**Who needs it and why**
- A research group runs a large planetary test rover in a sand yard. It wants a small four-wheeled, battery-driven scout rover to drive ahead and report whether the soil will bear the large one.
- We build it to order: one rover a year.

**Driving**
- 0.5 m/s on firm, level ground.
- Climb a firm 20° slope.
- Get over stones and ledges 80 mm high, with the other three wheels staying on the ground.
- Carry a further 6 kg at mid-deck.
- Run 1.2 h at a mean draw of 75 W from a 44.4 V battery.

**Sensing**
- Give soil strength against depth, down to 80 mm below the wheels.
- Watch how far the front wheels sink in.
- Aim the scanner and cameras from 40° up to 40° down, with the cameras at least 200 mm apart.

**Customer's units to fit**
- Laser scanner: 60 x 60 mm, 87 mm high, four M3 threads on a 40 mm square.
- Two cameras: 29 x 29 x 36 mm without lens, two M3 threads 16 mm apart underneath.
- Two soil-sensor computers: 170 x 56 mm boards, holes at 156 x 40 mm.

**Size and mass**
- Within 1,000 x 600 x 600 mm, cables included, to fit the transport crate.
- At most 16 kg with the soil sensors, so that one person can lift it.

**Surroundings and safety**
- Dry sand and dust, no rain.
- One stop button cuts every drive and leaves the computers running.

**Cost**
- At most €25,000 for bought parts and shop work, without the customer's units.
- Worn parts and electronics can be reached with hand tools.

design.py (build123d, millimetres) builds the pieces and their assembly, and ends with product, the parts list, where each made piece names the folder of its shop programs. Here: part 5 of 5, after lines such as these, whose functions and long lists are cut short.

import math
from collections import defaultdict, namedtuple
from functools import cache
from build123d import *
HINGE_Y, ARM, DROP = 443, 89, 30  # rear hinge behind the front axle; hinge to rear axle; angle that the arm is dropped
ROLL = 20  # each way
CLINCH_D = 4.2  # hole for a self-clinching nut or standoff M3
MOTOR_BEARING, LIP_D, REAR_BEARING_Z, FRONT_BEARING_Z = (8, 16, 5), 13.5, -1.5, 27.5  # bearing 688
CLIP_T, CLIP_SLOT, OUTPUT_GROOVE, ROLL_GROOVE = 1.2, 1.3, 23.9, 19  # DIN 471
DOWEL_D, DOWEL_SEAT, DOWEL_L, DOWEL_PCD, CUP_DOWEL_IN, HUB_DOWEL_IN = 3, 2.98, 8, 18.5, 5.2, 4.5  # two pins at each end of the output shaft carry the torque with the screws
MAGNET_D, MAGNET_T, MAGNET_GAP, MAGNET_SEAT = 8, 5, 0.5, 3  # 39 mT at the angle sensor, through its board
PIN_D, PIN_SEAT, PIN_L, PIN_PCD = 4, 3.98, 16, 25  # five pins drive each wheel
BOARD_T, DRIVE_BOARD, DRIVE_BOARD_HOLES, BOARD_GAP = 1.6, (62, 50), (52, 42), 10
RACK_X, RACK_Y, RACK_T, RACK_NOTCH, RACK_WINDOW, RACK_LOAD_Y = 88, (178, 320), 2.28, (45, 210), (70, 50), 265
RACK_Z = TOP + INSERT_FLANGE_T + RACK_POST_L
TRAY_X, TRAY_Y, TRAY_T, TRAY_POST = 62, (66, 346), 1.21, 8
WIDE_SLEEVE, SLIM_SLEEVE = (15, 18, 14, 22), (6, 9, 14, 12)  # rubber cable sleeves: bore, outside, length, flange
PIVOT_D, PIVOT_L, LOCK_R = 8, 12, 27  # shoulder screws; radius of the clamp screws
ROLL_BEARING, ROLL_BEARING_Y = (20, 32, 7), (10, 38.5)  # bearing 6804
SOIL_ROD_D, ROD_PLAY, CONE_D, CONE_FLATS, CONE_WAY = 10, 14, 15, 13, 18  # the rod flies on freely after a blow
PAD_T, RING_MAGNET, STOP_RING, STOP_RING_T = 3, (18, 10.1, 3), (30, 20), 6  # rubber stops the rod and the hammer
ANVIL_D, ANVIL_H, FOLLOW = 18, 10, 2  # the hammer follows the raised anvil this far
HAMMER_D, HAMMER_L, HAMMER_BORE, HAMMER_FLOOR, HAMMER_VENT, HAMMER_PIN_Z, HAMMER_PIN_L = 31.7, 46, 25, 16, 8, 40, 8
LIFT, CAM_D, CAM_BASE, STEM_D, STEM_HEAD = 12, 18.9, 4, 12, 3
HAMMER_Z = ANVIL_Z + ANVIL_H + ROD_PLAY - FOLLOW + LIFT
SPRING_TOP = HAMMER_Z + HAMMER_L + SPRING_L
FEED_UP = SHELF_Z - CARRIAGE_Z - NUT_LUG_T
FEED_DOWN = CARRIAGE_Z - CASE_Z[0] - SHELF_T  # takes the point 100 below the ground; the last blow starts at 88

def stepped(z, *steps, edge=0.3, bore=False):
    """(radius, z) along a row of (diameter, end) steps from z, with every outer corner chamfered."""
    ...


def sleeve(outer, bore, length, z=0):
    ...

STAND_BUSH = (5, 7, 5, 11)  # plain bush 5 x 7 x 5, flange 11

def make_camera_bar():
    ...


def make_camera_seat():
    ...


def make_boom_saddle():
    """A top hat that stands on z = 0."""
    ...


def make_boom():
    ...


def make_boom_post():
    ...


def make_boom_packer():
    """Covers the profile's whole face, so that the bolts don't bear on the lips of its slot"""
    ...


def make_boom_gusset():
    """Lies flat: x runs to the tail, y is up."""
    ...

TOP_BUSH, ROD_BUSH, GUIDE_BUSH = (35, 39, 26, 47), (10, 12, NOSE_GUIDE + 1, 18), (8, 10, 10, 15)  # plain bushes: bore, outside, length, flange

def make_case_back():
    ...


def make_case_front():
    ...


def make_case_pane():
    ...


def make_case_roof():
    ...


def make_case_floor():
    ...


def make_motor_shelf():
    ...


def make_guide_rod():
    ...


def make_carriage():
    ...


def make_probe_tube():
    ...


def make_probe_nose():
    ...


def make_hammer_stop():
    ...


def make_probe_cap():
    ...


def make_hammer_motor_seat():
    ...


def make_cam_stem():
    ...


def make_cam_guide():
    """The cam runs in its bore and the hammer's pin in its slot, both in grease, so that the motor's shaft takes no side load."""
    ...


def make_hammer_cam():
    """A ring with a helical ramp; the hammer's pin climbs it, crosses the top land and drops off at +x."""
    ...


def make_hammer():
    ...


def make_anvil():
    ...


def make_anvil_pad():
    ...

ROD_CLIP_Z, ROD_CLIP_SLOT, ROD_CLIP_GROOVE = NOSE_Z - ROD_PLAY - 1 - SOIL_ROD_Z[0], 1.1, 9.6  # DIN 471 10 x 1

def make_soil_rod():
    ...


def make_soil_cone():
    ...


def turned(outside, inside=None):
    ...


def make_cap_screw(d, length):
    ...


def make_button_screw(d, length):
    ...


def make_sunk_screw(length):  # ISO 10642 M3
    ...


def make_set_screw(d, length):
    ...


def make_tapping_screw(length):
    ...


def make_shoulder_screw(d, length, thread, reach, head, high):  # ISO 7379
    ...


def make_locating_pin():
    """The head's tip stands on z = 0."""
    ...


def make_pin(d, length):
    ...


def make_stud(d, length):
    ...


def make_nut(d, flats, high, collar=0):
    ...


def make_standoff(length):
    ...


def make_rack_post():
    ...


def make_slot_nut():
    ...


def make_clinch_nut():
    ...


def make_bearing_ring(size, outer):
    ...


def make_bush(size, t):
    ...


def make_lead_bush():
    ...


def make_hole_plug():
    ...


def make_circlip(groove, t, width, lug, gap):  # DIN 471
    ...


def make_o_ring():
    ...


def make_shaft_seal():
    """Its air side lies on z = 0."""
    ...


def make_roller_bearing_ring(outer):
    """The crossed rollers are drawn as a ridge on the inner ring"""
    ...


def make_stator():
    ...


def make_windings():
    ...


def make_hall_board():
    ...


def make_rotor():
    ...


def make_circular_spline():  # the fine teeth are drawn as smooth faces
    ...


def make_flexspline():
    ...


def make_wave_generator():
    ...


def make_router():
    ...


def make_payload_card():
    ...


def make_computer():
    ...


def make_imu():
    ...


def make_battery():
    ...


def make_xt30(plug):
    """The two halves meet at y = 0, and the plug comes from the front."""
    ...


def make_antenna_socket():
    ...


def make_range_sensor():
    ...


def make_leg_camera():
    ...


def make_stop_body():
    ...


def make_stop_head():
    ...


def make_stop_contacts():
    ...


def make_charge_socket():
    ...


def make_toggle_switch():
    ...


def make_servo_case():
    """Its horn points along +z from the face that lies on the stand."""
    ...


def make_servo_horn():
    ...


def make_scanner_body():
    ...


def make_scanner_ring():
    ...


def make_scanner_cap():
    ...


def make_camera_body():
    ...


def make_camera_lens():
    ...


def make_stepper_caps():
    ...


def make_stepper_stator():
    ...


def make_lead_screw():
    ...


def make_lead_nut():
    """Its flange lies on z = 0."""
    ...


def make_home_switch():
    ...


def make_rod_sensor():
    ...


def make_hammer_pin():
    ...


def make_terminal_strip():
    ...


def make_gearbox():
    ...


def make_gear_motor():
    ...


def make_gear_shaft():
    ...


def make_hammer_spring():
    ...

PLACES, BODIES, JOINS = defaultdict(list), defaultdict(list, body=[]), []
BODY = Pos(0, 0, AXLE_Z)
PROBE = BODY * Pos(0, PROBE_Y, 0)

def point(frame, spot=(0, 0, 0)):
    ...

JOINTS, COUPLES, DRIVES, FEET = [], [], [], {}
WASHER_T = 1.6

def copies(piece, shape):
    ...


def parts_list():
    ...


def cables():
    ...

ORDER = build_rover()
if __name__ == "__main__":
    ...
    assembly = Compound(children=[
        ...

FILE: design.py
        *copies("Camera bar", make_camera_bar()),  # Camera bar
        *copies("Camera seat", make_camera_seat()),  # Camera seat
        *copies("Boom saddle", make_boom_saddle()),  # Boom saddle
        *copies("Boom", make_boom()),  # Boom
        *copies("Boom post", make_boom_post()),  # Boom post
        *copies("Boom packer", make_boom_packer()),  # Boom packer
        *copies("Boom gusset", make_boom_gusset()),  # Boom gusset
        *copies("Case front", make_case_front()),  # Case front
        *copies("Case back", make_case_back()),  # Case back
        *copies("Case pane", make_case_pane()),  # Case pane
        *copies("Case roof", make_case_roof()),  # Case roof
        *copies("Case floor", make_case_floor()),  # Case floor
        *copies("Motor shelf", make_motor_shelf()),  # Motor shelf
        *copies("Guide rod", make_guide_rod()),  # Guide rod
        *copies("Carriage", make_carriage()),  # Carriage
        *copies("Probe tube", make_probe_tube()),  # Probe tube
        *copies("Probe nose", make_probe_nose()),  # Probe nose
        *copies("Probe cap", make_probe_cap()),  # Probe cap
        *copies("Hammer motor seat", make_hammer_motor_seat()),  # Hammer motor seat
        *copies("Cam stem", make_cam_stem()),  # Cam stem
        *copies("Cam guide", make_cam_guide()),  # Cam guide
        *copies("Hammer cam", make_hammer_cam()),  # Hammer cam
        *copies("Hammer", make_hammer()),  # Hammer
        *copies("Hammer spring", make_hammer_spring()),  # Hammer spring
        *copies("Hammer stop", make_hammer_stop()),  # Hammer stop
        *copies("Anvil", make_anvil()),  # Anvil
        *copies("Anvil pad", make_anvil_pad()),  # Anvil pad
        *copies("Soil rod", make_soil_rod()),  # Soil rod
        *copies("Soil cone", make_soil_cone()),  # Soil cone
        *copies("Stator", make_stator()),  # Stator
        *copies("Windings", make_windings()),  # Windings
        *copies("Hall board", make_hall_board()),  # Hall board
        *copies("Rotor", make_rotor()),  # Rotor
        *copies("Circular spline", make_circular_spline()),  # Circular spline
        *copies("Flexspline", make_flexspline()),  # Flexspline
        *copies("Wave generator", make_wave_generator()),  # Wave generator
        *copies("Motor bearing outer ring", make_bearing_ring(MOTOR_BEARING, True)),  # Motor bearing outer ring
        *copies("Motor bearing inner ring", make_bearing_ring(MOTOR_BEARING, False)),  # Motor bearing inner ring
        *copies("Roll bearing outer ring", make_bearing_ring(ROLL_BEARING, True)),  # Roll bearing outer ring
        *copies("Roll bearing inner ring", make_bearing_ring(ROLL_BEARING, False)),  # Roll bearing inner ring
        *copies("Roller bearing outer ring", make_roller_bearing_ring(True)),  # Roller bearing outer ring
        *copies("Roller bearing inner ring", make_roller_bearing_ring(False)),  # Roller bearing inner ring
        *copies("Shaft seal", make_shaft_seal()),  # Shaft seal
        *copies("O-ring", make_o_ring()),  # O-ring
        *copies("Encoder magnet", turned(stepped(0, (MAGNET_D, MAGNET_T)))),  # Encoder magnet
        *copies("Output circlip", make_circlip(OUTPUT_GROOVE, CLIP_T, 3, 4.4, 4.2)),  # Output circlip
        *copies("Roll circlip", make_circlip(ROLL_GROOVE, CLIP_T, 2.6, 4, 3.6)),  # Roll circlip
        *copies("Rod circlip", make_circlip(ROD_CLIP_GROOVE, 1, 1.8, 3.3, 2.4)),  # Rod circlip
        *copies("Battery pack", make_battery()),  # Battery pack
        *copies("Battery plug", make_xt30(True)),  # Battery plug
        *copies("Battery socket", make_xt30(False)),  # Battery socket
        *copies("Computer", make_computer()),  # Computer
        *copies("Router", make_router()),  # Router
        *copies("Inertial unit", make_imu()),  # Inertial unit
        *copies("Payload card", make_payload_card()),  # Payload card
        *copies("Antenna socket", make_antenna_socket()),  # Antenna socket
        *copies("Range sensor", make_range_sensor()),  # Range sensor
        *copies("Leg camera", make_leg_camera()),  # Leg camera
        *copies("Stop button body", make_stop_body()),  # Stop button body

        *copies("Stop button head", make_stop_head()),  # Stop button head
        *copies("Stop button nut", sleeve(20, 16, 4)),  # Stop button nut
        *copies("Stop button contacts", make_stop_contacts()),  # Stop button contacts
        *copies("Charge socket", make_charge_socket()),  # Charge socket
        *copies("Charge socket nut", make_nut(12, 14, 2)),  # Charge socket nut
        *copies("Main switch", make_toggle_switch()),  # Main switch
        *copies("Main switch nut", make_nut(6, 8, 1.6)),  # Main switch nut
        *copies("Servo case", make_servo_case()),  # Servo case
        *copies("Servo horn", make_servo_horn()),  # Servo horn
        *copies("Scanner body", make_scanner_body()),  # Scanner body
        *copies("Scanner ring", make_scanner_ring()),  # Scanner ring
        *copies("Scanner cap", make_scanner_cap()),  # Scanner cap
        *copies("Camera body", make_camera_body()),  # Camera body
        *copies("Camera lens", make_camera_lens()),  # Camera lens
        *copies("Stepper caps", make_stepper_caps()),  # Stepper caps
        *copies("Stepper stator", make_stepper_stator()),  # Stepper stator
        *copies("Lead screw", make_lead_screw()),  # Lead screw
        *copies("Lead nut", make_lead_nut()),  # Lead nut
        *copies("Home switch", make_home_switch()),  # Home switch
        *copies("Rod sensor", make_rod_sensor()),  # Rod sensor
        *copies("Rod magnet", sleeve(*RING_MAGNET)),  # Rod magnet
        *copies("Terminal strip", make_terminal_strip()),  # Terminal strip
        *copies("Hammer gearbox", make_gearbox()),  # Hammer gearbox
        *copies("Hammer motor", make_gear_motor()),  # Hammer motor
        *copies("Hammer motor shaft", make_gear_shaft()),  # Hammer motor shaft
        *copies("Lead bush", make_lead_bush()),  # Lead bush
        *copies("Hole plug", make_hole_plug()),  # Hole plug
        *copies("Wide cable sleeve", make_bush(WIDE_SLEEVE, 1)),  # Wide cable sleeve
        *copies("Slim cable sleeve", make_bush(SLIM_SLEEVE, 1)),  # Slim cable sleeve
        *copies("Tilt bush", make_bush(STAND_BUSH, 1)),  # Tilt bush
        *copies("Guide bush", make_bush(GUIDE_BUSH, 1)),  # Guide bush
        *copies("Rod bush", make_bush(ROD_BUSH, 1)),  # Rod bush
        *copies("Tube bush", make_bush(TOP_BUSH, 2)),  # Tube bush
        *copies("Hinge pivot screw", make_shoulder_screw(PIVOT_D, PIVOT_L, 6, 11, 13, 5.5)),  # Hinge pivot screw
        *copies("Tilt pivot screw", make_shoulder_screw(STAND_BUSH[0], 6, 4, 8, 9, 4)),  # Tilt pivot screw
        *copies("Spacer M3x10", sleeve(6, 3.2, BOARD_GAP)),  # Spacer M3x10
        *copies("Rack post", make_rack_post()),  # Rack post
        *copies("Slot nut M5", make_slot_nut()),  # Slot nut M5
        *copies("Hammer pin", make_hammer_pin()),  # Hammer pin
        *copies("Heat-set insert M3x4", sleeve(4, 3, 4, -4)),  # Heat-set insert M3x4
        *copies("Clinch standoff M3x8", sleeve(CLINCH_D, 3, TRAY_POST)),  # Clinch standoff M3x8
        *copies("Clinch nut M3", make_clinch_nut()),  # Clinch nut M3
        *copies("Washer M6", sleeve(12, 6.4, WASHER_T)),  # Washer M6
        *copies("Lock nut M5", make_nut(5, 8, 4.7, 1.5)),  # Lock nut M5
        *copies("Stud with thread lock M6x20", make_stud(6, 20)),  # Stud with thread lock M6x20
        *copies("Stud with thread lock M4x30", make_stud(4, 30)),  # Stud with thread lock M4x30
        *copies("Cap screw with thread lock M2.5x16", make_cap_screw(2.5, 16)),  # Cap screw with thread lock M2.5x16
        *copies("Cap screw with thread lock M3x8", make_cap_screw(3, 8)),  # Cap screw with thread lock M3x8
        *copies("Cap screw with thread lock M3x10", make_cap_screw(3, 10)),  # Cap screw with thread lock M3x10
        *copies("Cap screw with thread lock M3x12", make_cap_screw(3, 12)),  # Cap screw with thread lock M3x12
        *copies("Cap screw with thread lock M3x18", make_cap_screw(3, 18)),  # Cap screw with thread lock M3x18
        *copies("Cap screw with thread lock M3x25", make_cap_screw(3, 25)),  # Cap screw with thread lock M3x25
        *copies("Cap screw with thread lock M3x30", make_cap_screw(3, 30)),  # Cap screw with thread lock M3x30
        *copies("Cap screw with thread lock M3x40", make_cap_screw(3, 40)),  # Cap screw with thread lock M3x40
        *copies("Cap screw with thread lock M4x12", make_cap_screw(4, 12)),  # Cap screw with thread lock M4x12
        *copies("Cap screw with thread lock M4x16", make_cap_screw(4, 16)),  # Cap screw with thread lock M4x16
        *copies("Cap screw with thread lock M4x20", make_cap_screw(4, 20)),  # Cap screw with thread lock M4x20
        *copies("Cap screw with thread lock M6x25", make_cap_screw(6, 25)),  # Cap screw with thread lock M6x25
        *copies("Cap screw M5x35", make_cap_screw(5, 35)),  # Cap screw M5x35
        *copies("Cap screw M5x50", make_cap_screw(5, 50)),  # Cap screw M5x50
        *copies("Button screw with nylon patch M3x6", make_button_screw(3, 6)),  # Button screw with nylon patch M3x6
        *copies("Button screw with nylon patch M3x8", make_button_screw(3, 8)),  # Button screw with nylon patch M3x8
        *copies("Button screw with nylon patch M3x10", make_button_screw(3, 10)),  # Button screw with nylon patch M3x10
        *copies("Button screw with nylon patch M3x12", make_button_screw(3, 12)),  # Button screw with nylon patch M3x12
        *copies("Button screw with nylon patch M3x16", make_button_screw(3, 16)),  # Button screw with nylon patch M3x16
        *copies("Button screw with nylon patch M3x20", make_button_screw(3, 20)),  # Button screw with nylon patch M3x20
        *copies("Button screw with nylon patch M3x30", make_button_screw(3, 30)),  # Button screw with nylon patch M3x30
        *copies("Button screw with nylon patch M4x10", make_button_screw(4, 10)),  # Button screw with nylon patch M4x10
        *copies("Button screw with nylon patch M4x14", make_button_screw(4, 14)),  # Button screw with nylon patch M4x14
        *copies("Button screw with nylon patch M4x20", make_button_screw(4, 20)),  # Button screw with nylon patch M4x20
        *copies("Button screw with nylon patch M4x25", make_button_screw(4, 25)),  # Button screw with nylon patch M4x25
        *copies("Button screw with nylon patch M5x8", make_button_screw(5, 8)),  # Button screw with nylon patch M5x8
        *copies("Button screw with nylon patch M5x12", make_button_screw(5, 12)),  # Button screw with nylon patch M5x12
        *copies("Button screw with nylon patch M6x25", make_button_screw(6, 25)),  # Button screw with nylon patch M6x25
        *copies("Countersunk screw with thread lock M3x8", make_sunk_screw(8)),  # Countersunk screw with thread lock M3x8
        *copies("Set screw with thread lock M3x3", make_set_screw(3, 3)),  # Set screw with thread lock M3x3
        *copies("Set screw with thread lock M3x4", make_set_screw(3, 4)),  # Set screw with thread lock M3x4
        *copies("Set screw with thread lock M4x6", make_set_screw(4, 6)),  # Set screw with thread lock M4x6
        *copies("Tapping screw 2.9x9.5", make_tapping_screw(9.5)),  # Tapping screw 2.9x9.5
        *copies("Tapping screw 2.9x19", make_tapping_screw(19)),  # Tapping screw 2.9x19
        *copies("Locating pin", make_locating_pin()),  # Locating pin
        *copies("Pin 3x8", make_pin(DOWEL_D, DOWEL_L)),  # Pin 3x8
        *copies("Pin 4x12", make_pin(PIN_D, 12)),  # Pin 4x12
        *copies("Pin 4x16", make_pin(PIN_D, 16)),  # Pin 4x16
        *copies("Standoff M3x25", make_standoff(25)),  # Standoff M3x25
        *copies("Standoff M3x30", make_standoff(30)),  # Standoff M3x30
        *copies("Standoff M3x40", make_standoff(40)),  # Standoff M3x40
    ])
    product = {
        "name": "Coyote II scout rover",
        "yearly": 1,
        "pieces": parts_list(),
        "bodies": BODIES,
        "joins": JOINS,
        "joints": sorted(JOINTS, key=lambda j: ("body", "hinge block", "beam", "probe").index(j["on"])),
        "couples": COUPLES,
        "drives": DRIVES,
        "stops": [{"joint": "hinge", "at": at_end, "between": ["Cap screw with thread lock M6x25-1", "Hinge cheek-1"]} for at_end in (0, DROP)]
        + [{"joint": "axle roll", "at": s * ROLL, "between": ["Roll buffer-1", "Beam front wall-1"]} for s in (-1, 1)]  # all four buffers share the load
        + [{"joint": "feed", "at": -FEED_UP, "between": ["Carriage-1", "Motor shelf-1"]}, {"joint": "feed", "at": FEED_DOWN, "between": ["Carriage-1", "Case floor-1"]},
           {"joint": "hammer", "at": -LIFT, "between": ["Hammer-1", "Hammer stop-1"]}, {"joint": "soil rod", "at": 0, "between": ["Anvil pad-1", "Rod bush-1"]}, {"joint": "soil rod", "at": ROD_PLAY, "between": ["Rod circlip-1", "Probe nose-1"]}],
        "followers": [{"joint": "hammer", "between": ["Hammer pin-1", "Hammer cam-1"], "toward": -1}],
        "springs": [{"copy": "Hammer spring-1", "from": ["hammer", point(PROBE, (0, 0, HAMMER_Z + HAMMER_L))], "to": ["probe", point(PROBE, (0, 0, SPRING_TOP))]}],
        "rolls": {"along": [0, -1, 0], "wheels": [[name, *feet] for name, feet in FEET.items()], "wobbles": True},
        "digs": ["Soil cone-1", "Soil rod-1"],
        "tools": [{"on": "Load rack-1", "at": point(BODY, (0, RACK_LOAD_Y, RACK_Z + RACK_T)), "payload_kg": 6}],
        # A sounding: the feed lowers the probe until the rod sensor sees the soil push the rod up, and stops at the top of the rod's slide, so that it never lifts the rover.
        # Each blow sends the rod on by itself; the sensor reads the depth per blow, and the feed follows.
        # Rails, all from the power board:
        #   44.4 V, 15 A fuse: one 12S pack, by the XT30 plug behind the nose skin; charged through the socket on the beam, a diode and a 3 A fuse
        #   44.4 V drive rail, 12 A peak: through the relay, whose coil runs through the stop button; four 4.5 mm leads, with the RS-485 pair, to the drive boards
        #     a chopper and a 15 ohm resistor on the power board hold it under 55 V when the pack can't take what the wheels feed back
        #   12 V 5 A motor rail, made from the drive rail, so that the stop button cuts it too: tilt servo 1.4 A, feed stepper 1.4 A, hammer motor 1.4 A at their peaks
        #   44.4 V logic rail, 3 A fuse: through the main switch to two converters
        #   12 V 5 A: computer and its cameras, router, relay coil, and 5 V 0.1 A for the inertial unit, 2.7 A in all
        #   12 V 5 A auxiliary: both payload cards with their sensors, and the scanner, 1.7 A in all
        # A lead fits only a socket of its own pin-out: battery XT30, drives Micro-Fit, probe motors JST VH 2, inertial unit PH 2, router XH 2, payload XH 3, computer XH 4, head XH 5, controls XH 6
        # Drivers and inputs:
        #   wheel motors and their Hall sensors: each on its drive board (5.5 A, read both ways, tripped at 6.5 A), by a red and a grey lead through the end shield; the wheel's angle sensor sits on that board
        #   tilt servo and scanner: one lead through the upper deck, with a pair from the motor rail for the servo and an auxiliary pair that is looped on to the scanner;
        #     servo bus and cameras to the computer and scanner data to the router, through the same sleeve
        #   payload cards: 3 mm leads from the auxiliary rail, and blue network leads to the router, whose two sockets on the deck stay empty in this version
        #   feed stepper and hammer motor: the drivers of the left payload card, which have their own 3 mm lead from the motor rail; by the 7 mm lead to the terminal strip in the case
        #   home switch and rod sensor: inputs of the same card, by the same lead
        #   leg cameras and range sensors: the payload card of their side, through the lower deck
        #   main switch and charging socket: two 2.5 mm leads through the roll shaft; stop button: a 2.5 mm lead under the cover; the fan is the computer's own; there are no brakes
        "cables": cables(),
        "order": ORDER,
        "show": [{"move": {"roll": 430, "tilt": 60}, "seconds": 2.5}, {"move": {"feed": 130, "soil rod": ROD_PLAY - FOLLOW, "tilt": 10}, "seconds": 1.5},
                 {"move": {"hammer cam": 720, "feed": 145}, "seconds": 1.5, "steady": True}, {"move": {"feed": 0, "soil rod": 0}, "seconds": 1}],
        "spec": {"grams": 13800, "volts": 44.4, "watts": 75, "run_hours": 1.2},
    }
